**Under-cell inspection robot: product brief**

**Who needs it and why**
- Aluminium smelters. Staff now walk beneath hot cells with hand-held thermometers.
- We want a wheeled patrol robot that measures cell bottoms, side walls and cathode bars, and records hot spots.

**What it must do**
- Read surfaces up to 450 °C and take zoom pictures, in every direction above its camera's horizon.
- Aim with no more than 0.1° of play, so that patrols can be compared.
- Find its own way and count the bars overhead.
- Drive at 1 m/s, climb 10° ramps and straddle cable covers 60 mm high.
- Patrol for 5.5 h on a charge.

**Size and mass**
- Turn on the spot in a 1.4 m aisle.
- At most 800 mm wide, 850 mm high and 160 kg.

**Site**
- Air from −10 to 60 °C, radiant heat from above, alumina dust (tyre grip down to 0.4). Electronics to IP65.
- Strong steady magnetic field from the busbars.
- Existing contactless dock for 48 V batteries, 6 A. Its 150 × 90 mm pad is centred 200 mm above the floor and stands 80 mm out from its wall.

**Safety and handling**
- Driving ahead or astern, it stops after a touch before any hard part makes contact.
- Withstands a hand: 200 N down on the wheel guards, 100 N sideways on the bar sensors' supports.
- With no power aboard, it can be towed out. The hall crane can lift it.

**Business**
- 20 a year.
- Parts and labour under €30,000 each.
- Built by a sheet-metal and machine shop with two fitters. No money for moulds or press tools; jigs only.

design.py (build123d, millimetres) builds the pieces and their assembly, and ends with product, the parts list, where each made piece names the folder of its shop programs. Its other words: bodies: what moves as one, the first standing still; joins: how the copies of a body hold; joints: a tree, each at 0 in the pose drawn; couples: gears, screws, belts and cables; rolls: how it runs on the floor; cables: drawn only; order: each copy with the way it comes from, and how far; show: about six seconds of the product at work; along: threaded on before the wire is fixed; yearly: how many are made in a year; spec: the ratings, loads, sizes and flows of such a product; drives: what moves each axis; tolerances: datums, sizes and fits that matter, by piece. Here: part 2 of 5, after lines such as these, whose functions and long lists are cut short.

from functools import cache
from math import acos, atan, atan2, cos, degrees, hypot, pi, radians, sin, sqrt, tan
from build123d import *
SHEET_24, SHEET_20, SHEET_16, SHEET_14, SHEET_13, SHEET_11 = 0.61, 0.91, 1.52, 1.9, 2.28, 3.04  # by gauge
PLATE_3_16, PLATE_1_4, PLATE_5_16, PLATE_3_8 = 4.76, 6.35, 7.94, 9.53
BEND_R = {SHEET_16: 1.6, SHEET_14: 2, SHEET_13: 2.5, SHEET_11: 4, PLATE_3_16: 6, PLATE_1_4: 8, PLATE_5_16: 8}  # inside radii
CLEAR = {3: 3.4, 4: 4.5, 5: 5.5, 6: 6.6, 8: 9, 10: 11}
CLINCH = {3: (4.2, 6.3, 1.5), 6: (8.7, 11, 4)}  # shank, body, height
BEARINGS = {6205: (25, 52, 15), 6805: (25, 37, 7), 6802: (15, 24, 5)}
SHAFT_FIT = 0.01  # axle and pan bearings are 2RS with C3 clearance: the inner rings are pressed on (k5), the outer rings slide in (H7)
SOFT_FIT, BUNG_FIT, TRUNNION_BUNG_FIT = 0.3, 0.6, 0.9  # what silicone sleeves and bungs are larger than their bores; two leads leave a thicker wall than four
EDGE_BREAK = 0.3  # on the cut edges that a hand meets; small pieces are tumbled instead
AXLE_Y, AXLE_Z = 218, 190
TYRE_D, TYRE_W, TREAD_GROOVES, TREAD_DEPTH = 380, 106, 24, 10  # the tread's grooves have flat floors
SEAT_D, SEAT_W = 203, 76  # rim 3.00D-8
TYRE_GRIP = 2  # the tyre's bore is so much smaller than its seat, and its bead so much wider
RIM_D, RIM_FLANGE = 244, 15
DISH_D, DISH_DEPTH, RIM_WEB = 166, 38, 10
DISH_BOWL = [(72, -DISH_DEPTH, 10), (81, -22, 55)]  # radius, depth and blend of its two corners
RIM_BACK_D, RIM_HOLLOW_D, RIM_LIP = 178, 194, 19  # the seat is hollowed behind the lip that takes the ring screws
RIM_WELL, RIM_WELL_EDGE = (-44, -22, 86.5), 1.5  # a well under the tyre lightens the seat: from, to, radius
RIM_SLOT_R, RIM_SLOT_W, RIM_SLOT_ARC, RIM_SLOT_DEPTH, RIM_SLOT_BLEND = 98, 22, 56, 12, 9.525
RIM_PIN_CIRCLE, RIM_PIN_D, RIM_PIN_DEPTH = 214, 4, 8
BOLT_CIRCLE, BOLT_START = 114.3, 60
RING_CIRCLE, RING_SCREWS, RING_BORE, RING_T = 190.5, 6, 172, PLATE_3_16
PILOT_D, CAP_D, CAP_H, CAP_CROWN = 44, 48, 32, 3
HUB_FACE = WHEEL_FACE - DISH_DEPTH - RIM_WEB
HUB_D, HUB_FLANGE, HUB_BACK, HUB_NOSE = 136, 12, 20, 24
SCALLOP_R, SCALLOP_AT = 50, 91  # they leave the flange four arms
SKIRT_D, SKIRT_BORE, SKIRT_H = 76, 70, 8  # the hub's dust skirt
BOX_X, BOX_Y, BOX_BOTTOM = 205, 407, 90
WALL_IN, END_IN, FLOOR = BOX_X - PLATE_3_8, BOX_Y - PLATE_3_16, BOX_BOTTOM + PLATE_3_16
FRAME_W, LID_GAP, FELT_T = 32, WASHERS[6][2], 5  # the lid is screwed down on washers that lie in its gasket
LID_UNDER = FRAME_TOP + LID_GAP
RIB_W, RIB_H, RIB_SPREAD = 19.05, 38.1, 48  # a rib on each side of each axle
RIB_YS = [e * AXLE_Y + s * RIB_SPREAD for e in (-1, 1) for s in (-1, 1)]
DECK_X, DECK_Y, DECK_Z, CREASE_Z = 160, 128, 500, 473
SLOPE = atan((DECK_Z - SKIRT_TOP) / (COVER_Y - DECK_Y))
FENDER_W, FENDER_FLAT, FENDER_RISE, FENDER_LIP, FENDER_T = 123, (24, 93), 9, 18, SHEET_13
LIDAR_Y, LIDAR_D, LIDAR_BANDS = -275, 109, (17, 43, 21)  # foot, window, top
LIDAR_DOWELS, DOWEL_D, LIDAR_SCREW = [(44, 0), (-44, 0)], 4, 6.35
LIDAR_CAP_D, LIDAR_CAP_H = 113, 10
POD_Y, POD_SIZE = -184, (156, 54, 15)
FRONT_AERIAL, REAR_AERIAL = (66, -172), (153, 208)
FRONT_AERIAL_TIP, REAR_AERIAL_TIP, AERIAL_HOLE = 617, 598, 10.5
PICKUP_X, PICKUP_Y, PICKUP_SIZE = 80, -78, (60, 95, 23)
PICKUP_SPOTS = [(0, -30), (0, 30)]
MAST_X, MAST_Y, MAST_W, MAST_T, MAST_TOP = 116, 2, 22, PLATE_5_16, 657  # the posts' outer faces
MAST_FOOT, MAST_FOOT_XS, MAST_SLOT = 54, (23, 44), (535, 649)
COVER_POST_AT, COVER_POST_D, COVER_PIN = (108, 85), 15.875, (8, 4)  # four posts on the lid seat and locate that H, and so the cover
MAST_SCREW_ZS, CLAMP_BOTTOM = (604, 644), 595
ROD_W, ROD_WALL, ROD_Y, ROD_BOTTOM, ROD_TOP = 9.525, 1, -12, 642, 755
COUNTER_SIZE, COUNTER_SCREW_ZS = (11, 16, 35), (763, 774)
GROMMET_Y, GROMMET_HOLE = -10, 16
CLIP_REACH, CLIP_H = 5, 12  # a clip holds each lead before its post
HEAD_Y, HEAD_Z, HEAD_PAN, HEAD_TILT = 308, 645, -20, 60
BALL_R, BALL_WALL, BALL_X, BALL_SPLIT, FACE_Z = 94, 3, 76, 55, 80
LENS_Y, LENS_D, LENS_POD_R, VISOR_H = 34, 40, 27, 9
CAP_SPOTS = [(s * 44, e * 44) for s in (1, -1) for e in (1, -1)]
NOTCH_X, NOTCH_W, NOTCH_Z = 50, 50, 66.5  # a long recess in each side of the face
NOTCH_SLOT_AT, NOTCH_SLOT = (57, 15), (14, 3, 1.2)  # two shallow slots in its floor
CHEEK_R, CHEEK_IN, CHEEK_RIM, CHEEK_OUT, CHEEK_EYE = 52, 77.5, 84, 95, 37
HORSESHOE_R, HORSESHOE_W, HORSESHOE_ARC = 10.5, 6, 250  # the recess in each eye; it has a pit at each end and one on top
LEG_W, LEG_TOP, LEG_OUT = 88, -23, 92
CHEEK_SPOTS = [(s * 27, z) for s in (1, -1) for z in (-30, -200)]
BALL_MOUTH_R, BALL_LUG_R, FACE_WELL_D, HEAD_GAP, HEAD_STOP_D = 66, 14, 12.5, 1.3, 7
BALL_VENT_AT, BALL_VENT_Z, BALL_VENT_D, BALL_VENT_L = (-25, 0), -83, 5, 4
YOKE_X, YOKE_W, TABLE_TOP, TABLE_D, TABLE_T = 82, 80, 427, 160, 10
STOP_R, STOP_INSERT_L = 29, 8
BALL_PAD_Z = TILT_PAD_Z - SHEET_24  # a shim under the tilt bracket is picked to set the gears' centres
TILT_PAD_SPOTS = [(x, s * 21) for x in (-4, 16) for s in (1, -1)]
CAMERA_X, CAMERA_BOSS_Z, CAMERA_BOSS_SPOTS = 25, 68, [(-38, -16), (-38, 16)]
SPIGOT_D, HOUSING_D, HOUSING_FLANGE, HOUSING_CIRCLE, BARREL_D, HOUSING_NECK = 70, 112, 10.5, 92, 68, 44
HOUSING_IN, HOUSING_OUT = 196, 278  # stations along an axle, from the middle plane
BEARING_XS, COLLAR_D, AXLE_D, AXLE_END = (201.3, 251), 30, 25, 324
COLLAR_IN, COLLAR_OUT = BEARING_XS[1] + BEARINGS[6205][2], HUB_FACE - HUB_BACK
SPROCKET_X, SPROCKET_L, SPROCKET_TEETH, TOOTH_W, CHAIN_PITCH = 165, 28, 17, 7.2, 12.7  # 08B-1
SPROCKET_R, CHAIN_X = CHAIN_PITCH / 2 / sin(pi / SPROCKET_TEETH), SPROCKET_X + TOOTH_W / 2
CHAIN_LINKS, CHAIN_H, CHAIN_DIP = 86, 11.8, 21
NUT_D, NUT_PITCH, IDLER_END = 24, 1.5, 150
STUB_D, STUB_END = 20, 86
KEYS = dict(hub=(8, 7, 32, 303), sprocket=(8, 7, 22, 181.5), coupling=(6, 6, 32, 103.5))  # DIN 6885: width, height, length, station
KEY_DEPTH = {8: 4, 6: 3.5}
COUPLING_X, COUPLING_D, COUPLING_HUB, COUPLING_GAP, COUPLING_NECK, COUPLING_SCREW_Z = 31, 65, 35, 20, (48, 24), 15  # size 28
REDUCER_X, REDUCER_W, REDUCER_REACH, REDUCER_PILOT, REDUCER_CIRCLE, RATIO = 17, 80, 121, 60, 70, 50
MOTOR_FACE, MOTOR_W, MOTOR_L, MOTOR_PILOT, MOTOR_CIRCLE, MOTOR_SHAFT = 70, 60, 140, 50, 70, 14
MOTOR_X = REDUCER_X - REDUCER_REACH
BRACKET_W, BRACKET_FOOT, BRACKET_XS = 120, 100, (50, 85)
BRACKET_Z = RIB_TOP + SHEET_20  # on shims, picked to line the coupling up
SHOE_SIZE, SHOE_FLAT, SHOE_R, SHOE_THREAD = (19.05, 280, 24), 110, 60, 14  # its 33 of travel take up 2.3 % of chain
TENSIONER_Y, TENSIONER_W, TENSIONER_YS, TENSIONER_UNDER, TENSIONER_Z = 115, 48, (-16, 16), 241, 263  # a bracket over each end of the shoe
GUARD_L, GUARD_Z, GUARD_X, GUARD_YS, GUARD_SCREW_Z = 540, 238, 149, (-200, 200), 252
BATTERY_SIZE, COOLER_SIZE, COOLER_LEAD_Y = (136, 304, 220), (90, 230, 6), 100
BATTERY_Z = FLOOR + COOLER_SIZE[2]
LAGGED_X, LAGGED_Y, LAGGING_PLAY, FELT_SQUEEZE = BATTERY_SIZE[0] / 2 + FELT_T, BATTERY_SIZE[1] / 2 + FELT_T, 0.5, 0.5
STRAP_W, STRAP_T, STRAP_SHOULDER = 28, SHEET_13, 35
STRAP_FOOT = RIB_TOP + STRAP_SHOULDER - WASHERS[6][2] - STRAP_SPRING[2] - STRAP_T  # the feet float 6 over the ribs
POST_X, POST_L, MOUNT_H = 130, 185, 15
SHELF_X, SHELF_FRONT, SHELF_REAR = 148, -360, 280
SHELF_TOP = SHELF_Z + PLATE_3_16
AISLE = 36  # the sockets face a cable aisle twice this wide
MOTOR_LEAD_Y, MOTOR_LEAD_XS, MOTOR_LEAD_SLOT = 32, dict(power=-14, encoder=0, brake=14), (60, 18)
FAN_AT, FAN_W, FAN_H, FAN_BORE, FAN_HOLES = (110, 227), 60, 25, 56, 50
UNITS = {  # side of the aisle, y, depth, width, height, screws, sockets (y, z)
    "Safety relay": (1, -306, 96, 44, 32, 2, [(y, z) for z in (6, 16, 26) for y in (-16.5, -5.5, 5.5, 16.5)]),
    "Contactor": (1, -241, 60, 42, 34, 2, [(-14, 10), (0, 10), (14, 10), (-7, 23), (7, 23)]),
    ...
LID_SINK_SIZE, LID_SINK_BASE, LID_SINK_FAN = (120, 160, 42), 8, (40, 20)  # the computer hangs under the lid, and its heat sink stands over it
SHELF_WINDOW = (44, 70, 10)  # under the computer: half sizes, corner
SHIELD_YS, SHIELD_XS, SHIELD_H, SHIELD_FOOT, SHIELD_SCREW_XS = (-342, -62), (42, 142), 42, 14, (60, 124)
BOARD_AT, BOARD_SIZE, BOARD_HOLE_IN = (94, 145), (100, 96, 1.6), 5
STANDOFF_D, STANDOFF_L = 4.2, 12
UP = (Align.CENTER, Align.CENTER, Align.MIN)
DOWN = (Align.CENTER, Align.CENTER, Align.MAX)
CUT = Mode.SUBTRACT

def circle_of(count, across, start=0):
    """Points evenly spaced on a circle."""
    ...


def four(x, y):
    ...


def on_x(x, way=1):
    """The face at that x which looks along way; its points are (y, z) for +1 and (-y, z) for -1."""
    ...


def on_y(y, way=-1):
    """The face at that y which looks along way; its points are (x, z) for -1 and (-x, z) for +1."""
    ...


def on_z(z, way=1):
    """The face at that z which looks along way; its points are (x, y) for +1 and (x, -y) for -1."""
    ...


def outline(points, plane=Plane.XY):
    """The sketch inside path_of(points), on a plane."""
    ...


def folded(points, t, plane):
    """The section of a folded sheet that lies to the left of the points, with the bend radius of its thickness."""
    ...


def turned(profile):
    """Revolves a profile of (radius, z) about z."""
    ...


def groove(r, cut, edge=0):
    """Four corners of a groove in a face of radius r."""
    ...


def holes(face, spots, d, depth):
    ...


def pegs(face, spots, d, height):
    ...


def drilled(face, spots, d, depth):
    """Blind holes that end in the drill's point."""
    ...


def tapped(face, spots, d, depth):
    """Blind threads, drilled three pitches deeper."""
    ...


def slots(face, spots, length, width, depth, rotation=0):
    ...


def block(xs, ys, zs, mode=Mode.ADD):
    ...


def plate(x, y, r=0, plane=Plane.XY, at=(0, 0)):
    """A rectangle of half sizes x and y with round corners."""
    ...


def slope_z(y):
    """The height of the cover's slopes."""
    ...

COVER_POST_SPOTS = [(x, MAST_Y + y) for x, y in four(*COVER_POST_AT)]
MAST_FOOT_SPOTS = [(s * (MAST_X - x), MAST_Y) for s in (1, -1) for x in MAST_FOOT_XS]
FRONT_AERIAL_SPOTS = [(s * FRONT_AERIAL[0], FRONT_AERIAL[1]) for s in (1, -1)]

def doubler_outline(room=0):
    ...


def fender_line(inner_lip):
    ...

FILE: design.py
def make_fender_cap():
    with BuildPart() as cap:
        extrude(outline([(x, y, 3 if y > -FENDER_LIP else 0) for x, y in fender_line(FENDER_LIP)]), FENDER_T / 2, both=True)
    return cap.part


# ================================================================ wheels: z along the axle, outward
def make_tyre():
    """Centred on z = 0, with a step on each side for the rim's flanges."""
    r, w = TYRE_D / 2, TYRE_W / 2
    bead = (SEAT_W + TYRE_GRIP) / 2
    half = [((SEAT_D - TYRE_GRIP) / 2, bead), (RIM_D / 2 + 0.4, bead), (RIM_D / 2 + 0.4, w - 1.5), (r - 38, w + 1, 150), (r - 7, w - 5, 11),
            (r, 12, 90)]
    with BuildPart() as tyre:
        turned(half + [(p[0], -p[1], *p[2:]) for p in half[::-1]])
        grooves = []
        for side, start in ((1, 0), (-1, 0.5)):
            groove = [(-9, side * 11, 3), (9, side * 11, 3), (12.5, side * (w + 4)), (-12.5, side * (w + 4))]
            cutter = extrude(outline(groove, on_x(r - TREAD_DEPTH)), 2 * TREAD_DEPTH, dir=(1, 0, 0), mode=Mode.PRIVATE)
            grooves += [cutter.rotate(Axis.Z, (start + k) * 360 / TREAD_GROOVES) for k in range(TREAD_GROOVES)]
        add(grooves, mode=CUT)
    return tyre.part


RIM_L, WEB_BACK = RIM_FLANGE + SEAT_W, DISH_DEPTH + RIM_WEB
RIM_HOLLOW = (RIM_LIP - RIM_L, -WEB_BACK - 1, RIM_HOLLOW_D / 2)
BOLT_SPOTS, RING_SPOTS, RING_THREAD = circle_of(4, BOLT_CIRCLE, BOLT_START), circle_of(RING_SCREWS, RING_CIRCLE), 13
RIM_PIN_SPOTS = circle_of(4, RIM_PIN_CIRCLE, 45)


def rim_profile(hollow=True):
    pilot, back = PILOT_D / 2 + 0.05, RIM_BACK_D / 2
    return [(pilot, -DISH_DEPTH, -0.5), *DISH_BOWL, (DISH_D / 2, 0, -1), (RIM_D / 2, 0, -1), (RIM_D / 2, -RIM_FLANGE), (SEAT_D / 2, -RIM_FLANGE),
            *groove(SEAT_D / 2, RIM_WELL, RIM_WELL_EDGE)[::-1] * hollow, (SEAT_D / 2, -RIM_L, -1.5), (back, -RIM_L, -0.5),
            *groove(back, RIM_HOLLOW) * hollow, (back, -WEB_BACK), (pilot, -WEB_BACK, -1)]


def make_rim():
    """The outer face at z = 0."""
    with BuildPart() as cove:
        with BuildSketch():
            SlotArc(Edge.make_circle(RIM_SLOT_R, start_angle=-RIM_SLOT_ARC / 2, end_angle=RIM_SLOT_ARC / 2), RIM_SLOT_W)
        extrude(amount=-RIM_SLOT_DEPTH)
        fillet(cove.edges().group_by(Axis.Z)[0], RIM_SLOT_BLEND)
    with BuildPart() as rim:
        turned(rim_profile())
        with PolarLocations(0, 4):
            add(cove.part, mode=CUT)
        drilled(on_z(0), RIM_PIN_SPOTS, RIM_PIN_D, RIM_PIN_DEPTH)
        *mouths, _dish = rim.faces().sort_by(Axis.Z)[-1].inner_wires().sort_by(SortBy.LENGTH)
        chamfer([edge for mouth in mouths for edge in mouth.edges()], EDGE_BREAK)
        holes(on_z(-DISH_DEPTH), BOLT_SPOTS, CLEAR[10], RIM_WEB)
        tapped(on_z(-RIM_L, -1), RING_SPOTS, 6, RING_THREAD)
    return rim.part


def make_rim_ring():  # the loose inner flange
    with BuildPart() as ring:
        Cylinder(RIM_D / 2, RING_T, align=DOWN)
        holes(on_z(0), [(0, 0)], RING_BORE, RING_T)
        holes(on_z(0), RING_SPOTS, 7, RING_T)
    return ring.part


HUB_CAP = [(0, CAP_H), (CAP_D / 2, CAP_H, 2), (CAP_D / 2, 0), (PILOT_D / 2 + 0.05, 0, -0.8), (PILOT_D / 2 + 0.05, CAP_H - CAP_CROWN, 0.8),
           (0, CAP_H - CAP_CROWN)]


def make_hub_cap():
    with BuildPart() as cap:
        turned(HUB_CAP)
    return cap.part


# ================================================================ on the deck
def make_lidar_dowel():
    """Its grooved end grips the pad."""
    r, grip = DOWEL_D / 2, DOWEL_D / 2 + 0.04
    with BuildPart() as pin:
        turned([(0, 0), (grip, 0, -0.3), (grip, 4.5), (r, 6), (r, 12, -0.4), (0, 12)])
    return pin.part


def make_lidar_foot():
    with BuildPart() as foot:
        turned([(0, 0), (LIDAR_D / 2, 0, -1), (LIDAR_D / 2, LIDAR_BANDS[0]), (0, LIDAR_BANDS[0])])
        holes(on_z(0, -1), [(0, 0)], LIDAR_SCREW, 9)
        holes(on_z(0, -1), LIDAR_DOWELS, DOWEL_D + 0.1, 7)
        holes(on_z(LIDAR_BANDS[0]), [(0, 0)], 20, 7)
    return foot.part


def make_lidar_window():
    with BuildPart() as window:
        turned([(LIDAR_D / 2 - 3, 0), (LIDAR_D / 2 - 0.5, 0), (LIDAR_D / 2 - 0.5, LIDAR_BANDS[1]), (LIDAR_D / 2 - 3, LIDAR_BANDS[1])])
    return window.part


def make_lidar_top():
    with BuildPart() as top:
        turned([(0, 0), (LIDAR_D / 2, 0), (LIDAR_D / 2, LIDAR_BANDS[2], -0.5), (0, LIDAR_BANDS[2])])
        holes(on_z(0, -1), [(0, 0)], 20, 7)
    return top.part


def make_lidar_rotor():
    with BuildPart() as rotor:
        turned([(0, -6.9), (9.97, -6.9), (9.97, 1), (48, 1), (48, LIDAR_BANDS[1] - 1), (9.97, LIDAR_BANDS[1] - 1), (9.97, LIDAR_BANDS[1] + 6.9),
                (0, LIDAR_BANDS[1] + 6.9)])
    return rotor.part


LIDAR_CAP = [(0, 0), (LIDAR_CAP_D / 2, 0), (LIDAR_CAP_D / 2, 2), (LIDAR_CAP_D / 4 + 2, LIDAR_CAP_H, 175), (0, LIDAR_CAP_H)]


def make_lidar_cap():
    with BuildPart() as cap:
        turned(LIDAR_CAP)
    return cap.part


POD_R, POD_POCKET, POD_POCKET_R, POD_NOTCH = 6, (52, 22, 12.5), 7, (7, 12.5)  # half sizes and depths of the hollow
POD_SPOTS = [(x, y - POD_Y) for x, y in FRONT_AERIAL_SPOTS]


def make_aerial_pod():
    """Carries the front aerials and roofs the lidar's lead."""
    x, y, h = POD_SIZE[0] / 2, POD_SIZE[1] / 2, POD_SIZE[2]
    with BuildPart() as pod:
        extrude(plate(x, y, POD_R), h)
        extrude(plate(*POD_POCKET[:2], POD_POCKET_R), POD_POCKET[2], mode=CUT)
        block((-POD_NOTCH[0], POD_NOTCH[0]), (-y, 0), (0, POD_NOTCH[1]), CUT)
        holes(on_z(h), POD_SPOTS, AERIAL_HOLE, h)
    return pod.part


def make_front_aerial():
    h, stud = FRONT_AERIAL_TIP - DECK_Z - POD_SIZE[2], POD_SIZE[2] + 9
    with BuildPart() as aerial:
        turned([(0, -stud), (5, -stud), (5, 0), (7, 0), (7, 3), (5.2, 3), (5.2, 30), (4.2, h, 2.5), (0, h)])
    return aerial.part


def make_rear_aerial():
    """On a knuckle, set upright; z is square to the slope."""
    h = REAR_AERIAL_TIP - slope_z(REAR_AERIAL[1]) - 14 * cos(SLOPE)
    with BuildPart() as aerial:
        turned([(0, -9), (5, -9), (5, 0), (8, 0), (8, 3), (6, 3), (6, 13), (0, 13)])
        with Locations((0, 0, 14)):
            Sphere(7.5)
        whip = Plane((0, 0, 14), x_dir=(1, 0, 0), z_dir=(0, cos(SLOPE), sin(SLOPE)))
        revolve(outline([(0, 0), (6.5, 0), (6.5, -40), (5.8, -h, 3), (0, -h)], whip), Axis(whip.origin, whip.y_dir))
    return aerial.part


def make_sound_pickup():
    w, length, h = PICKUP_SIZE
    with BuildPart() as pickup:
        with BuildSketch(Plane.XZ):
            with Locations((0, h / 2)):
                SlotOverall(w, h)
        extrude(amount=length / 2, both=True)
        fillet(pickup.faces().filter_by(Axis.Y).edges(), 1.5)
        holes(on_y(-length / 2), [(-19 + 4 * i, h / 2 + 4 * j) for i in range(3) for j in (-1, 0, 1)], 2, 2)
        holes(on_z(0, -1), PICKUP_SPOTS, 4, 8)
    return pickup.part


# The masts: x outward from the post's outer face, y along the robot from the post's middle, z as in the robot.
def make_mast_post():
    with BuildPart() as post:
        extrude(folded([(-MAST_FOOT, DECK_Z), (0, DECK_Z), (0, MAST_TOP)], MAST_T, Plane.XZ), MAST_W / 2, both=True)
        slots(on_x(0), [(0, sum(MAST_SLOT) / 2)], MAST_SLOT[1] - MAST_SLOT[0], 6.5, MAST_T, 90)
        holes(on_z(DECK_Z + MAST_T), [(-x, 0) for x in MAST_FOOT_XS], CLEAR[6], MAST_T)
    return post.part


def make_mast_doubler():
    """Lies flat under z = 0, x and y as in the robot."""
    with BuildPart() as doubler:
        extrude(doubler_outline(), PLATE_3_16, dir=(0, 0, -1))
        holes(on_z(0), MAST_FOOT_SPOTS, CLINCH[6][0], PLATE_3_16)
        holes(on_z(0), [(0, GROMMET_Y)], GROMMET_HOLE + 6, PLATE_3_16)
        holes(on_z(0), COVER_POST_SPOTS[3:], COVER_PIN[0], PLATE_3_16)  # one pin locates, one clocks, two stand free
        slots(on_z(0), COVER_POST_SPOTS[:1], COVER_PIN[0] + 4, COVER_PIN[0], PLATE_3_16, 90)
        holes(on_z(0), COVER_POST_SPOTS[1:3], COVER_PIN[0] + 3, PLATE_3_16)
    return doubler.part


def make_lead_clip():
    """Its back is y = 0."""
    with BuildPart() as clip:
        extrude(outline([(-3.9, 0), (-3.9, -CLIP_REACH - 3.5, 3), (3.9, -CLIP_REACH - 3.5, 3), (3.9, 0)]), CLIP_H, dir=(0, 0, 1))
        holes(on_z(CLIP_H), [(0, -CLIP_REACH)], 4.1, CLIP_H)
    return clip.part


ROD_OFF, CLAMP_SPOTS = ROD_Y - MAST_Y, [(0, z) for z in MAST_SCREW_ZS]


def make_mast_clamp():
    """Lies flat, y up; its flag carries the tube."""
    w, flag = MAST_W / 2, ROD_OFF - ROD_W / 2 - 2
    with BuildPart() as clamp:
        extrude(outline([(-w, CLAMP_BOTTOM, 1), (w, CLAMP_BOTTOM, 1), (w, MAST_TOP, 1), (flag, MAST_TOP, 1), (flag, ROD_BOTTOM - 2, 1),
                         (-w, ROD_BOTTOM - 2, 1)]), PLATE_1_4 / 2, both=True)
        holes(on_z(PLATE_1_4 / 2), CLAMP_SPOTS, 6, PLATE_1_4)
    return clamp.part


def make_mast_tube():
    with BuildPart() as tube:
        Box(ROD_W, ROD_W, ROD_TOP - ROD_BOTTOM, align=UP)
        Box(ROD_W - 2 * ROD_WALL, ROD_W - 2 * ROD_WALL, ROD_TOP - ROD_BOTTOM, align=UP, mode=CUT)
    return tube.part


def make_mast_tab():
    """Lies flat, y up."""
    low, high = ROD_TOP - 14, COUNTER_SCREW_ZS[1] + 7
    with BuildPart() as tab:
        extrude(plate(COUNTER_SIZE[1] / 2, (high - low) / 2, 2, at=(0, (high + low) / 2)), SHEET_11)
        holes(on_z(SHEET_11), [(0, z) for z in COUNTER_SCREW_ZS], CLEAR[3], SHEET_11)
    return tab.part


COUNTER_Z = ROD_TOP + 2


def make_bar_counter():
    """A photoelectric sensor that looks up; its mounting face is x = 0."""
    w, d, h = COUNTER_SIZE
    with BuildPart() as sensor:
        block((0, w), (-d / 2, d / 2), (0, h))
        fillet(sensor.edges().group_by(Axis.Z)[-1].filter_by(Axis.X), 3)
        holes(on_z(h), [(w / 2, -2.6), (w / 2, 2.6)], 4.4, 0.6)
        holes(on_x(0, -1), [(0, z - COUNTER_Z) for z in COUNTER_SCREW_ZS], 3, 6)
    return sensor.part


# ================================================================ camera head, outside. The ball: x along the tilt axis, z where it looks
def ball_shell(low, high):
    """The zone of the hollow ball between two heights."""
    with BuildPart() as shell:
        Sphere(BALL_R)
        Sphere(BALL_R - BALL_WALL, mode=CUT)
        block((-BALL_R, BALL_R), (-BALL_R, BALL_R), (low, high), Mode.INTERSECT)
    return shell.part


def ball_flange(z, height):
    """The ring and the four lugs on which the ball's two shells meet, from z upward."""
    with BuildPart() as flange:
        with BuildSketch(on_z(z)):
            Circle(BALL_R)
            Circle(BALL_MOUTH_R, mode=CUT)
            with Locations(*[(x * 1.1, y * 1.1) for x, y in CAP_SPOTS]):
                Circle(BALL_LUG_R)
        extrude(amount=height)
        Sphere(BALL_R - 1, mode=Mode.INTERSECT)
    return flange.part


BALL_SEAT_D, BALL_SEAT_DEPTH, WAVE_GAP = BEARINGS[6802][1] + 0.04, 8.5, 2.4  # the gap takes the warm ball's growth
BALL_SEATS = {1: BALL_SEAT_DEPTH, -1: BALL_SEAT_DEPTH + WAVE_GAP}  # the bearing on the gear's side is fixed, the other floats on a wave washer
INSERT_D, INSERT_L = {3: 4, 4: 5}, 6


def make_ball_body():
    with BuildPart() as ball:
        add(ball_shell(-BALL_R, BALL_SPLIT))
        add(ball_flange(BALL_SPLIT - 10, 10))
        for way in (1, -1):
            side = on_x(way * BALL_X, way)
            with BuildPart(mode=Mode.PRIVATE) as wall:
                Sphere(BALL_R - 1)
                block((way * (BALL_X - 4), way * BALL_R), (-BALL_R, BALL_R), (-BALL_R, BALL_SPLIT), Mode.INTERSECT)
            add(wall.part)
            block((way * BALL_X, way * BALL_R), (-BALL_R, BALL_R), (-BALL_R, BALL_R), CUT)
            pegs(side.offset(-13), [(0, 0)], 36, 10)
            holes(side, [(0, 0)], BALL_SEAT_D, BALL_SEATS[way])
            holes(side, [(0, 0)], 19, 13)
            pegs(side.offset(-12.5), [(way * STOP_R, 0)], 14, 9.5)
            holes(side, [(way * STOP_R, 0)], INSERT_D[4], STOP_INSERT_L + 2)
        with BuildPart(mode=Mode.PRIVATE) as pads:
            pegs(on_z(-BALL_R), TILT_PAD_SPOTS, 10, BALL_R + BALL_PAD_Z)
            pegs(on_z(-BALL_R), [BALL_VENT_AT], 14, BALL_R + BALL_VENT_Z)
            Sphere(BALL_R - 1, mode=Mode.INTERSECT)
        add(pads.part)
        holes(on_z(BALL_VENT_Z), [BALL_VENT_AT], 3, BALL_R + BALL_VENT_Z)  # behind a membrane vent
        holes(on_z(BALL_VENT_Z), [BALL_VENT_AT], BALL_VENT_D, BALL_VENT_L + 0.5)
        holes(on_z(BALL_PAD_Z), TILT_PAD_SPOTS, INSERT_D[3], INSERT_L + 2)
        holes(on_z(BALL_SPLIT), CAP_SPOTS, INSERT_D[3], INSERT_L + 2)
    return ball.part


CAP_Z, CAP_SEAT, LENS_SPOTS, LENS_SINK = BALL_SPLIT + HEAD_GAP, 5.5, [(0, LENS_Y), (0, -LENS_Y)], 4


def make_ball_face():
    """The cap with the two windows and the visor."""
    with BuildPart() as cap:
        with BuildPart(mode=Mode.PRIVATE) as room:
            Sphere(BALL_R - BALL_WALL)
            block((-BALL_R, BALL_R), (-BALL_R, BALL_R), (0, FACE_Z - 6.5), Mode.INTERSECT)
        Sphere(BALL_R)
        block((-BALL_R, BALL_R), (-BALL_R, BALL_R), (CAP_Z, FACE_Z - 3), Mode.INTERSECT)
        with BuildSketch(on_z(CAP_Z + 6)):
            SlotCenterToCenter(2 * LENS_Y, 2 * LENS_POD_R, rotation=90)
        extrude(amount=FACE_Z - CAP_Z - 6)
        with BuildSketch(on_z(FACE_Z)):
            with Locations(LENS_SPOTS[0]):
                Circle(LENS_POD_R)
                Circle(LENS_POD_R - 4, mode=CUT)
        extrude(amount=VISOR_H)
        lean = [(LENS_Y - LENS_POD_R - 1, FACE_Z), (LENS_Y - 16, FACE_Z), (LENS_Y + 6, FACE_Z + VISOR_H + 1),
                (LENS_Y - LENS_POD_R - 1, FACE_Z + VISOR_H + 1)]
        extrude(outline(lean, Plane.YZ), LENS_POD_R + 1, both=True, mode=CUT)
        add(room.part, mode=CUT)
        add(ball_flange(CAP_Z, 8))
        with BuildPart(mode=Mode.PRIVATE) as wells:  # each screw sits in a closed well from the shell down to its lug
            pegs(on_z(CAP_Z), CAP_SPOTS, FACE_WELL_D, FACE_Z - CAP_Z)
            Sphere(BALL_R - 1, mode=Mode.INTERSECT)
        add(wells.part)
        pegs(on_z(BALL_SPLIT), CAP_SPOTS, HEAD_STOP_D, HEAD_GAP)  # they limit the gasket's squeeze
        for s in (1, -1):
            with BuildPart(mode=Mode.PRIVATE) as backing:
                block((s * (NOTCH_X - BALL_WALL), s * BALL_R), (-NOTCH_W / 2 - BALL_WALL, NOTCH_W / 2 + BALL_WALL), (NOTCH_Z - BALL_WALL, FACE_Z - 4))
                Sphere(BALL_R - 1, mode=Mode.INTERSECT)
            add(backing.part)
            block((s * NOTCH_X, s * BALL_R), (-NOTCH_W / 2, NOTCH_W / 2), (NOTCH_Z, FACE_Z), CUT)
        slots(on_z(NOTCH_Z), four(*NOTCH_SLOT_AT), *NOTCH_SLOT, 90)
        pegs(on_z(CAMERA_BOSS_Z), CAMERA_BOSS_SPOTS, 9, 7)
        holes(on_z(CAMERA_BOSS_Z, -1), CAMERA_BOSS_SPOTS, INSERT_D[3], INSERT_L + 0.5)
        holes(on_z(FACE_Z), LENS_SPOTS, LENS_D + 1, LENS_SINK)
        holes(on_z(FACE_Z), LENS_SPOTS, LENS_D - 7, 8)
        holes(on_z(FACE_Z), CAP_SPOTS, 7.5, FACE_Z - CAP_Z - CAP_SEAT)
        holes(on_z(FACE_Z), CAP_SPOTS, 3.6, FACE_Z - BALL_SPLIT)
    return cap.part


def make_ball_vent():
    """A soft plug with a membrane in its head, which lies on z = 0."""
    stem = (BALL_VENT_D + BUNG_FIT) / 2
    with BuildPart() as vent:
        turned([(0, -BALL_VENT_L), (stem, -BALL_VENT_L, -0.5), (stem, 0), (6, 0), (6, 2, 0.5), (0, 2)])
    return vent.part


def make_lens_window():
    with BuildPart() as window:
        Cylinder(LENS_D / 2, 3, align=UP)
    return window.part


CHEEK_BOTTOM, CHEEK_SEAT = TABLE_TOP - TABLE_T - HEAD_Z, 88


def make_cheek():
    """Covers a yoke arm and the leads on it: z outward along the tilt axis, y up."""
    with BuildPart() as cheek:
        turned([(0, CHEEK_IN), (CHEEK_R, CHEEK_IN), (CHEEK_R, CHEEK_RIM, 3), (CHEEK_EYE / 2 + 17, CHEEK_OUT - 2.5, 55), (CHEEK_EYE / 2, CHEEK_OUT),
                (CHEEK_EYE / 2, CHEEK_OUT - 1.2), (CHEEK_EYE / 2 - 1.5, CHEEK_OUT - 1.2), (CHEEK_EYE / 2 - 1.5, CHEEK_OUT + 1.5, 1),
                (0, CHEEK_OUT + 1.5)])
        extrude(plate(LEG_W / 2, (LEG_TOP - CHEEK_BOTTOM) / 2, 3, on_z(CHEEK_IN), (0, (LEG_TOP + CHEEK_BOTTOM) / 2)), LEG_OUT - CHEEK_IN)
        horseshoe = Edge.make_circle(HORSESHOE_R, start_angle=90 - HORSESHOE_ARC / 2, end_angle=90 + HORSESHOE_ARC / 2)
        with BuildSketch(on_z(CHEEK_OUT + 1.5)):
            SlotArc(horseshoe, HORSESHOE_W)
        extrude(amount=-2, mode=CUT)
        holes(on_z(CHEEK_OUT + 1.5), [horseshoe @ share for share in (0, 0.5, 1)], HORSESHOE_W - 1, 5)
        with BuildSketch(on_z(CHEEK_IN)):
            Circle(YOKE_W / 2 + 0.6)
            Rectangle(YOKE_W + 1.2, -CHEEK_BOTTOM + 1, align=(Align.CENTER, Align.MAX))
        extrude(amount=YOKE_X - CHEEK_IN, mode=CUT)
        inside = on_z(YOKE_X, -1)
        holes(inside, [(0, 0)], 42, 7)
        block((-5, 5), (CHEEK_BOTTOM + 2, 0), (YOKE_X, LEG_OUT - 2), CUT)
        holes(on_z(CHEEK_OUT), CHEEK_SPOTS, 8.5, CHEEK_OUT - CHEEK_SEAT)
        holes(on_z(CHEEK_OUT), CHEEK_SPOTS, 4.7, CHEEK_OUT - YOKE_X)
    return cheek.part


# ================================================================ axle cartridges: z is the station along the axle, the keys face +x. All
CLIP_GROOVE = (BEARING_XS[0] - 2.3, BEARING_XS[0] - 0.15, 27.5)  # DIN 472 for a bore of 52: from, to, radius
ORING_GROOVE = (BOX_X - 6, BOX_X - 3.35, SPIGOT_D / 2 - 1.5)
AXLE_SEAL_D, SEAL_IN, HOUSING_SPOTS = 47, HOUSING_OUT - 7, circle_of(6, HOUSING_CIRCLE)

def housing_profile(grooves=True):
    seat, spigot = BEARINGS[6205][1] / 2, SPIGOT_D / 2 - 0.025
    return [(seat, HOUSING_IN, -1), (spigot, HOUSING_IN, -1), *groove(spigot, ORING_GROOVE) * grooves, (spigot, BOX_X), (HOUSING_D / 2, BOX_X, -0.5),
            (HOUSING_D / 2, BOX_X + HOUSING_FLANGE, -0.5), (BARREL_D / 2, BOX_X + HOUSING_FLANGE, 1), (BARREL_D / 2, HOUSING_OUT, -1),
            (AXLE_SEAL_D / 2, HOUSING_OUT, -0.8),
            (AXLE_SEAL_D / 2, SEAL_IN), (HOUSING_NECK / 2, SEAL_IN), (HOUSING_NECK / 2, COLLAR_IN), (seat, COLLAR_IN),
            *groove(seat, CLIP_GROOVE)[::-1] * grooves]


def make_bearing_housing():
    """Two 6205 bearings and a lip seal 30 x 47 x 7."""
    with BuildPart() as housing:
        turned(housing_profile())
        holes(on_z(BOX_X + HOUSING_FLANGE), HOUSING_SPOTS, CLEAR[8], HOUSING_FLANGE)
    return housing.part


NUT_RELIEF, END_THREAD, SEAT_START = (SPROCKET_X + 0.5, SPROCKET_X + 3.5, NUT_D / 2 - 1.1), 22, BEARING_XS[0] - 2


def axle_profile(driven, stock=0, grooves=True):
    """Stock is what the lathe leaves on the ground seats."""
    seat, slip, collar = (AXLE_D + SHAFT_FIT) / 2 + stock, AXLE_D / 2 - 0.01, COLLAR_D / 2 + stock
    end = [(0, STUB_END), (STUB_D / 2 - 0.01, STUB_END, -1), (STUB_D / 2 - 0.01, IDLER_END)] if driven else [(0, IDLER_END)]
    relief = groove(NUT_D / 2, NUT_RELIEF) if grooves else [(NUT_D / 2, NUT_RELIEF[1])]
    return [*end, (NUT_D / 2, IDLER_END, -1.2), *relief, (slip, NUT_RELIEF[1] + 0.8), (slip, SEAT_START - 1), (seat, SEAT_START), (seat, COLLAR_IN),
            (collar, COLLAR_IN, -0.6 - stock),
            (collar, COLLAR_OUT, -0.3 - stock), (slip, COLLAR_OUT, 0.8), (slip, AXLE_END, -1), (0, AXLE_END)]


AXLE_KEYS = {False: [("hub", AXLE_D), ("sprocket", AXLE_D)], True: [("hub", AXLE_D), ("sprocket", AXLE_D), ("coupling", STUB_D)]}


def axle(driven):
    with BuildPart() as shaft:
        turned(axle_profile(driven))
        for name, d in AXLE_KEYS[driven]:
            w, _, length, station = KEYS[name]
            slots(on_x(d / 2), [(0, station)], length, w, KEY_DEPTH[w], 90)
        tapped(on_z(AXLE_END), [(0, 0)], 10, END_THREAD)
    return shaft.part


def make_drive_axle():
    return axle(True)


def make_idler_axle():
    return axle(False)


def tube_profile(bore, outside, length):
    return [(bore / 2, 0, -0.5), (outside / 2, 0, -0.3), (outside / 2, length, -0.3), (bore / 2, length, -0.5)]


BEARING_SPACER = tube_profile(AXLE_D + 0.2, 31, BEARING_XS[1] - BEARING_XS[0] - BEARINGS[6205][2])
SPROCKET_SPACER = tube_profile(AXLE_D + 0.2, 31, BEARING_XS[0] - SPROCKET_X - SPROCKET_L)


def make_bearing_spacer():
    with BuildPart() as spacer:
        turned(BEARING_SPACER)
    return spacer.part


def make_sprocket_spacer():
    with BuildPart() as spacer:
        turned(SPROCKET_SPACER)
    return spacer.part


HUB_END, HUB_KEYWAY = HUB_FACE + HUB_NOSE, AXLE_D / 2 + 3.3
CAP_GROOVE = (HUB_END - 8.65, HUB_END - 6, PILOT_D / 2 - 1.45)  # its O ring holds and seals the hub cap


def hub_profile(grooves=True):
    return [(AXLE_D / 2, COLLAR_OUT, -0.9), (SKIRT_BORE / 2, COLLAR_OUT, 0.8), (SKIRT_BORE / 2, COLLAR_OUT - SKIRT_H, -0.5),
            (SKIRT_D / 2, COLLAR_OUT - SKIRT_H, -0.5),
            (SKIRT_D / 2, HUB_FACE - HUB_FLANGE, 1), (HUB_D / 2, HUB_FACE - HUB_FLANGE, -1), (HUB_D / 2, HUB_FACE, -0.5),
            (PILOT_D / 2, HUB_FACE, 0.5),
            *groove(PILOT_D / 2, CAP_GROOVE) * grooves, (PILOT_D / 2, HUB_END, -1), (AXLE_D / 2, HUB_END, -0.5)]


def make_hub():
    with BuildPart() as hub:
        turned(hub_profile())
        block((0, HUB_KEYWAY), (-4, 4), (COLLAR_OUT, HUB_END), CUT)
        holes(on_z(HUB_FACE), BOLT_SPOTS, 10, HUB_FLANGE)
        holes(on_z(HUB_FACE), circle_of(4, 2 * SCALLOP_AT, BOLT_START + 45), 2 * SCALLOP_R, HUB_FLANGE)
    return hub.part


def make_key(name):
    """DIN 6885 A, lying in its seat on a shaft along z."""
    w, h, length, _ = KEYS[name]
    with BuildPart() as key:
        with BuildSketch(on_x(-KEY_DEPTH[w])):
            SlotOverall(length - 0.2, w - 0.02, rotation=90)
        extrude(amount=h)
    return key.part


def make_sprocket():
    """08B-1, teeth from z = 0, the hub beyond them."""
    step, tip, roller = 2 * pi / SPROCKET_TEETH, SPROCKET_R + 2.3, 4.3
    teeth = [(r * cos((k + f) * step), r * sin((k + f) * step), size) for k in range(SPROCKET_TEETH)
             for r, f, size in ((tip, -0.09, 0), (tip, 0.09, 0), (SPROCKET_R - roller, 0.32, 2.8), (SPROCKET_R - roller, 0.68, 2.8))]
    with BuildPart() as sprocket:
        extrude(outline(teeth), TOOTH_W)
        turned([(0, 0), (26, 0), (26, SPROCKET_L, -1), (0, SPROCKET_L)])
        holes(on_z(SPROCKET_L), [(0, 0)], AXLE_D, SPROCKET_L)
        block((0, HUB_KEYWAY), (-4, 4), (0, SPROCKET_L), CUT)
    return sprocket.part


def make_chain():
    """Lies flat about the axles at x = +-AXLE_Y; the shoe dips its upper run."""
    shoe_r = SHOE_R + CHAIN_H / 2
    shoe_y = SPROCKET_R - CHAIN_DIP + shoe_r
    lean = pi / 2 - acos((SPROCKET_R + shoe_r) / hypot(AXLE_Y - SHOE_FLAT, shoe_y)) - atan2(shoe_y, AXLE_Y - SHOE_FLAT)

    def loop(out):
        r, s = SPROCKET_R + out, shoe_r - out
        a, far, b = (AXLE_Y, -r), (AXLE_Y + r, 0), (AXLE_Y - r * sin(lean), r * cos(lean))
        c, middle, d = [(SHOE_FLAT + s * sin(turn), shoe_y - s * cos(turn)) for turn in (lean, lean / 2, 0)]
        right = [Edge.make_three_point_arc(a, far, b), Edge.make_line(b, c), Edge.make_three_point_arc(c, middle, d)]
        return Wire([Edge.make_line((-a[0], a[1]), a), *right, Edge.make_line(d, (-d[0], d[1])), *[edge.mirror(Plane.YZ) for edge in right[::-1]]])

    line = loop(0)  # the side plates are bands, and rollers are left out on the sprockets
    pins = [(p.X, p.Y) for k in range(CHAIN_LINKS) if hypot(abs((p := line.position_at(k / CHAIN_LINKS)).X) - AXLE_Y, p.Y) > SPROCKET_R + 7]
    inner = TOOTH_W / 2 + 0.2
    with BuildPart() as chain:
        for way in (1, -1):
            extrude(Face(loop(CHAIN_H / 2), [loop(-CHAIN_H / 2)]).moved(Pos(0, 0, way * inner)), 3.2, dir=(0, 0, way))
        pegs(on_z(-inner), pins, 8.5, 2 * inner)
        pegs(on_z(-8.5), pins, 4.45, 17)
    return chain.part


SHOE_SAG, TENSIONER_TOP = SHOE_R - sqrt(SHOE_R ** 2 - (SHOE_SIZE[1] / 2 - SHOE_FLAT) ** 2), TENSIONER_UNDER + PLATE_1_4
JACK_SPOTS, STUD_SPOTS = ([(CHAIN_X, e * y) for e in (-1, 1)] for y in (TENSIONER_Y, TENSIONER_Y + TENSIONER_YS[0]))
SHOE_KNEE = SHOE_R * tan(acos(1 - SHOE_SAG / SHOE_R) / 2)
SHOE_HALF = [(SHOE_FLAT + SHOE_KNEE, -SHOE_SIZE[2], SHOE_R), (SHOE_SIZE[1] / 2, SHOE_SAG - SHOE_SIZE[2]), (SHOE_SIZE[1] / 2, 0)]
SHOE = SHOE_HALF + [(-p[0], *p[1:]) for p in SHOE_HALF[::-1]]


def make_tensioner_shoe():
    """Lies flat: x along the chain, the sole toward -y. Two jack screws push it down; two studs guide it and draw it back on those screws."""
    with BuildPart() as shoe:
        extrude(outline(SHOE), SHOE_SIZE[0] / 2, both=True)
        tapped(on_y(0, 1), [(y, 0) for _, y in STUD_SPOTS], 6, SHOE_THREAD)
    return shoe.part


BRACKET_STUD_SPOTS = [(CHAIN_X, y) for y in TENSIONER_YS]


def make_tensioner_bracket():
    """A stud hole on each side of the jack screw lets it serve either end of the shoe; a socket comes straight down on its nuts."""
    t = PLATE_1_4
    with BuildPart() as bracket:
        extrude(folded([(CHAIN_X - 12, TENSIONER_UNDER), (WALL_IN, TENSIONER_UNDER), (WALL_IN, TENSIONER_Z + 14)], t, Plane.XZ), TENSIONER_W / 2,
                both=True)
        holes(on_x(WALL_IN), [(y, TENSIONER_Z) for y in TENSIONER_YS], CLEAR[6], t)
        holes(on_z(TENSIONER_TOP), [(CHAIN_X, 0)], 8, t)
        holes(on_z(TENSIONER_TOP), BRACKET_STUD_SPOTS, CLEAR[6], t)
    return bracket.part


def make_chain_guard():
    with BuildPart() as guard:
        extrude(folded([(GUARD_X, GUARD_Z - 32), (GUARD_X, GUARD_Z), (WALL_IN, GUARD_Z), (WALL_IN, GUARD_SCREW_Z + 10)], SHEET_16, Plane.XZ),
                GUARD_L / 2, both=True)
        notch = TENSIONER_Y + TENSIONER_W / 2 + 4
        block((WALL_IN - 7, WALL_IN + 1), (-notch, notch), (GUARD_Z - 1, GUARD_SCREW_Z + 11), CUT)
        holes(on_x(WALL_IN), [(y, GUARD_SCREW_Z) for y in GUARD_YS], 7, SHEET_16)
        holes(on_z(GUARD_Z + SHEET_16), JACK_SPOTS + STUD_SPOTS, 11, SHEET_16)
    return guard.part


# ================================================================ drive units: x as in the robot, the axle along y = z = 0. All
REDUCER_SPOTS, MOTOR_SPOTS = circle_of(4, REDUCER_CIRCLE, 45), [(MOTOR_X + x, z) for x, z in circle_of(4, MOTOR_CIRCLE, 45)]
BRACKET_SPOTS = [(x, s * RIB_SPREAD) for x in BRACKET_XS for s in (1, -1)]
MOTOR_PLUG_TOP, OUTPUT_KEY_X = MOTOR_W / 2 + 12, COUPLING_X + COUPLING_HUB / 2


def make_drive_bracket():
    low = BRACKET_Z - AXLE_Z
    with BuildPart() as bracket:
        extrude(folded([(REDUCER_X, 44), (REDUCER_X, low), (BRACKET_FOOT, low)], PLATE_1_4, Plane.XZ), BRACKET_W / 2, both=True)
        holes(on_x(REDUCER_X + PLATE_1_4), [(0, 0)], REDUCER_PILOT, PLATE_1_4)
        holes(on_x(REDUCER_X + PLATE_1_4), REDUCER_SPOTS, CLEAR[6], PLATE_1_4)
        holes(on_z(low + PLATE_1_4), BRACKET_SPOTS, 10, PLATE_1_4)
        extrude(plate(BRACKET_FOOT - BRACKET_XS[0] + 4, RIB_SPREAD - 18, 10, on_z(low), (BRACKET_FOOT, 0)), PLATE_1_4, mode=CUT)  # a foot on each rib
    return bracket.part


def make_drive_shim():
    with BuildPart() as shim:
        extrude(plate((BRACKET_XS[1] - BRACKET_XS[0]) / 2 + 14, 9, 2, at=(sum(BRACKET_XS) / 2, 0)), SHEET_20)
        holes(on_z(SHEET_20), [(x, 0) for x in BRACKET_XS], CLEAR[8], SHEET_20)
    return shim.part


def make_reducer():
    w = REDUCER_W / 2
    with BuildPart() as case:
        extrude(plate(w, w, 8, on_y(w), (MOTOR_X, 0)), 2 * w)
        pegs(on_x(MOTOR_X + w), [(0, 0)], REDUCER_W, REDUCER_REACH - w)
        pegs(on_x(REDUCER_X), [(0, 0)], REDUCER_PILOT - 0.04, 3)
        pegs(on_y(-w), [(MOTOR_X, 0)], 56, MOTOR_FACE - w)
        extrude(plate(MOTOR_W / 2, MOTOR_W / 2, 4, on_y(-MOTOR_FACE), (MOTOR_X, 0)), -14)
        holes(on_x(REDUCER_X + 3), [(0, 0)], 25.06, REDUCER_REACH + 20)
        holes(on_y(-MOTOR_FACE), [(MOTOR_X, 0)], MOTOR_PILOT + 0.04, 4)
        holes(on_y(-MOTOR_FACE), [(MOTOR_X, 0)], 22.06, MOTOR_FACE)
        holes(on_x(REDUCER_X), REDUCER_SPOTS, 6, 12)
        holes(on_y(-MOTOR_FACE), MOTOR_SPOTS, 5, 14)
    return case.part


def make_reducer_output():
    """z along the axle."""
    w, _, length, _ = KEYS["coupling"]
    with BuildPart() as shaft:
        turned([(0, MOTOR_X - 16.8), (12.5, MOTOR_X - 16.8), (12.5, REDUCER_X + 4), (STUB_D / 2 - 0.01, REDUCER_X + 4),
                (STUB_D / 2 - 0.01, COUPLING_X + COUPLING_HUB, -1), (0, COUPLING_X + COUPLING_HUB)])
        slots(on_x(STUB_D / 2), [(0, OUTPUT_KEY_X)], length, w, KEY_DEPTH[w], 90)
    return shaft.part


def make_reducer_input():
    with BuildPart() as shaft:
        pegs(on_y(-13), [(MOTOR_X, 0)], 22, MOTOR_FACE - 18)
        holes(on_y(5 - MOTOR_FACE), [(MOTOR_X, 0)], MOTOR_SHAFT, 26)
    return shaft.part


def make_motor():
    w = MOTOR_W / 2
    with BuildPart() as case:
        extrude(plate(w, w, 4, on_y(-MOTOR_FACE), (MOTOR_X, 0)), MOTOR_L)
        pegs(on_y(-MOTOR_FACE, 1), [(-MOTOR_X, 0)], MOTOR_PILOT, 3)
        holes(on_y(-MOTOR_FACE - MOTOR_L), MOTOR_SPOTS, 14, MOTOR_L - 8)
        holes(on_y(-MOTOR_FACE - 8), MOTOR_SPOTS, CLEAR[5], 8)
        with Locations(*[(MOTOR_X + x, MOTOR_LEAD_Y - AXLE_Y, w - 8) for x in MOTOR_LEAD_XS.values()]):
            Box(12, 20, MOTOR_PLUG_TOP - w + 8, align=UP)
        holes(on_y(3 - MOTOR_FACE, 1), [(-MOTOR_X, 0)], MOTOR_SHAFT + 0.06, MOTOR_L - 10)
        holes(on_y(-MOTOR_FACE - 16, 1), [(-MOTOR_X, 0)], 33, 56)
    return case.part


def make_motor_rotor():
    with BuildPart() as rotor:
        pegs(on_y(30 - MOTOR_FACE), [(MOTOR_X, 0)], MOTOR_SHAFT, MOTOR_L + 16)
        pegs(on_y(-MOTOR_FACE - 16.2), [(MOTOR_X, 0)], 32, 55.6)
    return rotor.part


def jaws(z, height, width, starts):
    """Sectors of the coupling, so many degrees wide."""
    for a in starts:
        side = Plane((0, 0, 0), x_dir=(cos(radians(a)), sin(radians(a)), 0), z_dir=(sin(radians(a)), -cos(radians(a)), 0))
        revolve(outline([(19, z), (COUPLING_D / 2, z), (COUPLING_D / 2, z + height), (19, z + height)], side), Axis.Z, width)


def make_coupling_hub():
    """The jaws stand toward +z from the hub, which starts at z = 0."""
    neck, length = COUPLING_NECK[0] / 2, COUPLING_NECK[1]
    with BuildPart() as hub:
        turned([(STUB_D / 2, 0, -0.5), (neck, 0, -1), (neck, length), (COUPLING_D / 2, length, -1), (COUPLING_D / 2, COUPLING_HUB), (STUB_D / 2, COUPLING_HUB)])
        jaws(COUPLING_HUB, COUPLING_GAP - 2, 40, (10, 130, 250))
        block((0, STUB_D / 2 + 2.8), (-3, 3), (0, COUPLING_HUB), CUT)
        holes(on_x(neck), [(0, COUPLING_SCREW_Z)], 5, neck - STUB_D / 2)
    return hub.part


def make_coupling_spider():
    with BuildPart() as spider:
        turned([(15, 0), (19, 0), (19, COUPLING_GAP), (15, COUPLING_GAP)])
        jaws(2, COUPLING_GAP - 4, 20, range(-10, 350, 60))
    return spider.part


STRAP_SPOTS = [(0, y) for y in RIB_YS[1:3]]
BATTERY_TOP, BATTERY_PLUG_Z, BATTERY_PLUG_L = BATTERY_Z + BATTERY_SIZE[2], 305, 10
BATTERY_PLUGS = {-50: 20, -27: 20, 26: 20, 49: 12}  # x and diameter of the main, charge, data and cooler sockets, in a row at the top
STRAP_Z = BATTERY_TOP + FELT_T - FELT_SQUEEZE
HANDLE_Y, HANDLE_SIZE, HANDLE_BAR = 105, (52, 20), 8


def make_battery():
    """Two handles lie folded in its top."""
    w, length, h = BATTERY_SIZE
    with BuildPart() as battery:
        extrude(plate(w / 2, length / 2, 6), h)
        chamfer(battery.faces().filter_by(Axis.Z).edges(), 2)
        for x, d in BATTERY_PLUGS.items():
            pegs(on_y(length / 2, 1), [(-x, BATTERY_PLUG_Z - BATTERY_Z)], d, BATTERY_PLUG_L)
        for e in (1, -1):
            (x, y), floor = HANDLE_SIZE, on_z(h - HANDLE_BAR - 1)
            extrude(plate(x + 3, y + 10, 4, on_z(h), (0, e * (HANDLE_Y + 7))), -HANDLE_BAR - 1, mode=CUT)
            with BuildSketch(floor):
                add(plate(x, y, 10, at=(0, e * HANDLE_Y)))
                add(plate(x - HANDLE_BAR, y, 3, at=(0, e * (HANDLE_Y - HANDLE_BAR))), mode=CUT)
            extrude(amount=HANDLE_BAR)
    return battery.part


def make_battery_cooler():
    """A thermoelectric plate with a soft gap pad on each face; the battery stands on it alone."""
    with BuildPart() as cooler:
        extrude(plate(COOLER_SIZE[0] / 2, COOLER_SIZE[1] / 2, 3), COOLER_SIZE[2])
    return cooler.part


def lagging(half_x, half_y):
    extrude(plate(half_x, half_y, 2), FELT_T)


def make_battery_lagging():
    """Felt on each side of the battery; four more mats close its ends, top and underside."""
    with BuildPart() as mat:
        lagging(LAGGED_Y, BATTERY_SIZE[2] / 2)
    return mat.part


def make_front_lagging():
    with BuildPart() as mat:
        lagging(BATTERY_SIZE[0] / 2, BATTERY_SIZE[2] / 2)
    return mat.part


def make_rear_lagging():
    (main, charge, *others), level = BATTERY_PLUGS, BATTERY_PLUG_Z - BATTERY_Z - BATTERY_SIZE[2] / 2
    with BuildPart() as mat:
        lagging(BATTERY_SIZE[0] / 2, BATTERY_SIZE[2] / 2)
        slots(on_z(FELT_T), [(-(main + charge) / 2, level)], charge - main + BATTERY_PLUGS[main] + 1, BATTERY_PLUGS[main] + 1, FELT_T)
        for x in others:
            holes(on_z(FELT_T), [(-x, level)], BATTERY_PLUGS[x] + 1, FELT_T)
    return mat.part


def make_top_lagging():
    """It lifts off with the strap, and bares the handles."""
    with BuildPart() as mat:
        lagging(LAGGED_X, LAGGED_Y - BEND_R[STRAP_T])
    return mat.part


def make_floor_lagging():
    """A frame round the cooler, thinner than this, so that it carries nothing; the cooler's lead leaves through its gap."""
    with BuildPart() as mat:
        lagging(LAGGED_X, LAGGED_Y)
        extrude(plate(COOLER_SIZE[0] / 2 + 1, COOLER_SIZE[1] / 2 + 1, 3), FELT_T, mode=CUT)
        block((0, LAGGED_X), (COOLER_LEAD_Y - 3, COOLER_LEAD_Y + 3), (0, FELT_T), CUT)
    return mat.part


def make_battery_strap():
    """Its feet slide on two shoulder screws, whose springs draw the battery down on to its cooler."""
    y = LAGGED_Y + LAGGING_PLAY
    line = [(RIB_YS[2] + 7, STRAP_FOOT), (y, STRAP_FOOT), (y, STRAP_Z)]
    with BuildPart() as strap:
        extrude(folded([(-u, v) for u, v in line] + line[::-1], STRAP_T, Plane.YZ), STRAP_W / 2, both=True)
        holes(on_z(STRAP_FOOT + STRAP_T), STRAP_SPOTS, 7, STRAP_T)
    return strap.part


def unit_spots(name):
    _, _, depth, width, _, screws, _ = UNITS[name]
    return [(x, e * (width / 2 + 5)) for x in ([depth / 2 + 4] if screws == 2 else [14, depth - 6]) for e in (1, -1)]


def unit_place(name, turn=1):
    side, y = UNITS[name][:2]
    if name == "Computer":
        return Pos(side * AISLE, y, LID_UNDER) * Rot(0, 180, 0)
    return Pos(turn * side * AISLE, turn * y, SHELF_TOP) * Rot(0, 0, 0 if turn * side > 0 else 180)


SHELF_UNITS = [name for name in UNITS if name != "Computer"]
UNIT_COPIES = [(name, 1) for name in SHELF_UNITS] + [("Servo driver", -1)]
UNIT_SCREWS = [(unit_place(name, turn) * Pos(x, y, 0)).position for name, turn in UNIT_COPIES for x, y in unit_spots(name)]
COMPUTER_AT = (-AISLE - 4 - UNITS["Computer"][2] / 2, UNITS["Computer"][1])
COMPUTER_SPOTS = [(-AISLE - x, COMPUTER_AT[1] + y) for x, y in unit_spots("Computer")]
LID_SINK_M4, LID_SINK_THREAD = [(x - COMPUTER_AT[0], y - COMPUTER_AT[1]) for x, y in COMPUTER_SPOTS], 7
DRIVER_PLUG_Z = 24


def make_unit(name):
    """A bought box on a flange; its sockets look toward -x, into the aisle."""
    _, _, depth, width, height, _, sockets = UNITS[name]
    with BuildPart() as unit:
        extrude(plate(depth / 2, width / 2, 2, at=(depth / 2 + 4, 0)), height)
        extrude(plate(depth / 2, width / 2 + 10, 2, at=(depth / 2 + 4, 0)), 2)
        with Locations(*[(2, y, z) for y, z in sockets]):
            Box(4, 10, 9)
        if name == "Servo driver":
            with Locations(*[(-MOTOR_X - MOTOR_LEAD_XS[lead] - AISLE, -width / 2 - 2, DRIVER_PLUG_Z) for lead in ("power", "encoder")]):
                Box(12, 4, 11)
        if name in ("Servo driver", "Converter"):  # cooling fins
            with Locations((depth / 2 + 4, 0, height)), GridLocations(0, 8, 1, width // 8 - 1):
                Box(depth, 4.5, 4, align=DOWN, mode=CUT)
        holes(on_z(2), unit_spots(name), CLEAR[4], 2)
    return unit.part


def make_lid_sink():  # its fans' blades are left out
    """Hollow fins along y, on a base at z = 0. Three fans draw air from under the cover's front skirt and blow it aft over the lid."""
    (w, length, h), (fan, deep), base = LID_SINK_SIZE, LID_SINK_FAN, LID_SINK_BASE
    front, fans = on_y(-length / 2 - deep), [(k * fan, h / 2) for k in (-1, 0, 1)]
    with BuildPart() as sink:
        block((-w / 2, w / 2), (-length / 2 - deep, length / 2), (0, h))
        with Locations((0, 0, base)), GridLocations(7.4, 0, 16, 1):
            Box(6.2, length, h - base - 1.5, align=UP, mode=CUT)
        holes(front, fans, fan - 2, deep)
        pegs(front.offset(-deep), fans, fan / 2, deep - 2)
        holes(on_z(0, -1), LID_SINK_M4, 4, LID_SINK_THREAD)
    return sink.part


POST_SPOTS = four(POST_X, RIB_YS[3])
SHIELD_SPOTS = [(x, y) for x in SHIELD_SCREW_XS for y in (SHIELD_YS[0] - SHIELD_FOOT + 5, SHIELD_YS[1] + SHIELD_FOOT - 5)]
BOARD_HOLES = four(BOARD_SIZE[0] / 2 - BOARD_HOLE_IN, BOARD_SIZE[1] / 2 - BOARD_HOLE_IN)
BOARD_SPOTS = [(BOARD_AT[0] + x, BOARD_AT[1] + y) for x, y in BOARD_HOLES]
SHELF_M4 = [(p.X, p.Y) for p in UNIT_SCREWS] + SHIELD_SPOTS
FAN_SPOTS = [(FAN_AT[0] + x, FAN_AT[1] + y) for x, y in four(FAN_HOLES / 2, FAN_HOLES / 2)]
MOTOR_LEAD_SPOTS = [(s * MOTOR_X, s * MOTOR_LEAD_Y) for s in (1, -1)]


def make_electronics_plate():
    half = [(SHELF_X, SHELF_FRONT, 6), (SHELF_X, SHELF_REAR, 6), (74, SHELF_REAR, 6), (74, 240, 6), (30, 240, 4), (30, 196, 8)]
    with BuildPart() as shelf:
        extrude(outline(half + [(-x, y, r) for x, y, r in half[::-1]]), PLATE_3_16)
        top = on_z(PLATE_3_16)
        slots(top, MOTOR_LEAD_SPOTS, *MOTOR_LEAD_SLOT, PLATE_3_16)
        extrude(plate(*SHELF_WINDOW, at=COMPUTER_AT), PLATE_3_16, mode=CUT)
        holes(top, [FAN_AT], FAN_BORE, PLATE_3_16)
        holes(top, POST_SPOTS, 7, PLATE_3_16)
        holes(top, SHELF_M4 + FAN_SPOTS, 4, PLATE_3_16)
        holes(top, BOARD_SPOTS, STANDOFF_D, PLATE_3_16)
    return shelf.part


def make_slot_grommet():
    """Lines a slot of the electronics plate, whose underside is z = 0."""
    length, width = MOTOR_LEAD_SLOT
    with BuildPart() as grommet:
        for z, height, lip in ((-1.5, 1.5, 2), (0, PLATE_3_16, 0), (PLATE_3_16, 1.5, 2)):
            with BuildSketch(on_z(z)):
                SlotOverall(length + lip, width + lip)
                SlotOverall(length - 5, width - 5, mode=CUT)
            extrude(amount=height)
    return grommet.part


def make_fan(width, height, bore, pitch, screw):  # its blades are left out
    """One draws the warm air from under the lid down along the walls; one blows the cameras' heat against the ball's shell."""
    with BuildPart() as fan:
        extrude(plate(width / 2, width / 2, screw), height)
        holes(on_z(height), [(0, 0)], bore, height)
        pegs(on_z(0), [(0, 0)], bore / 2, height - 2)
        with PolarLocations(0, 2, 45, 180):
            Box(width, 3, 3, align=UP)
        holes(on_z(height), four(pitch / 2, pitch / 2), CLEAR[screw], height)
    return fan.part


def make_magnetic_shield():
    """A steel hood over relay, contactor, fuses and converter; it is open low down toward the aisle."""
    (front, rear), (near, far), t = SHIELD_YS, SHIELD_XS, SHEET_16
    out, under = BEND_R[t] + t, SHIELD_H - t
    hat = [(front - SHIELD_FOOT, 0), (front + t, 0), (front + t, under), (rear - t, under), (rear - t, 0), (rear + SHIELD_FOOT, 0)]
    with BuildPart() as shield:
        extrude(folded(hat, t, on_x(near)), far - near, dir=(1, 0, 0))
        sides = [(far + out + 1, 1), (far + out + 1, SHIELD_H), (near - out - 1, SHIELD_H), (near - out - 1, SHIELD_H - 11)]
        extrude(folded(sides, t, on_y(front + out + 1)), rear - front - 2 * out - 2, dir=(0, 1, 0))
        holes(on_z(t), SHIELD_SPOTS, 5, t)
    return shield.part


def make_power_board():
    with BuildPart() as board:
        extrude(plate(BOARD_SIZE[0] / 2, BOARD_SIZE[1] / 2), BOARD_SIZE[2])
        holes(on_z(BOARD_SIZE[2]), BOARD_HOLES, 3.2, BOARD_SIZE[2])
    return board.part
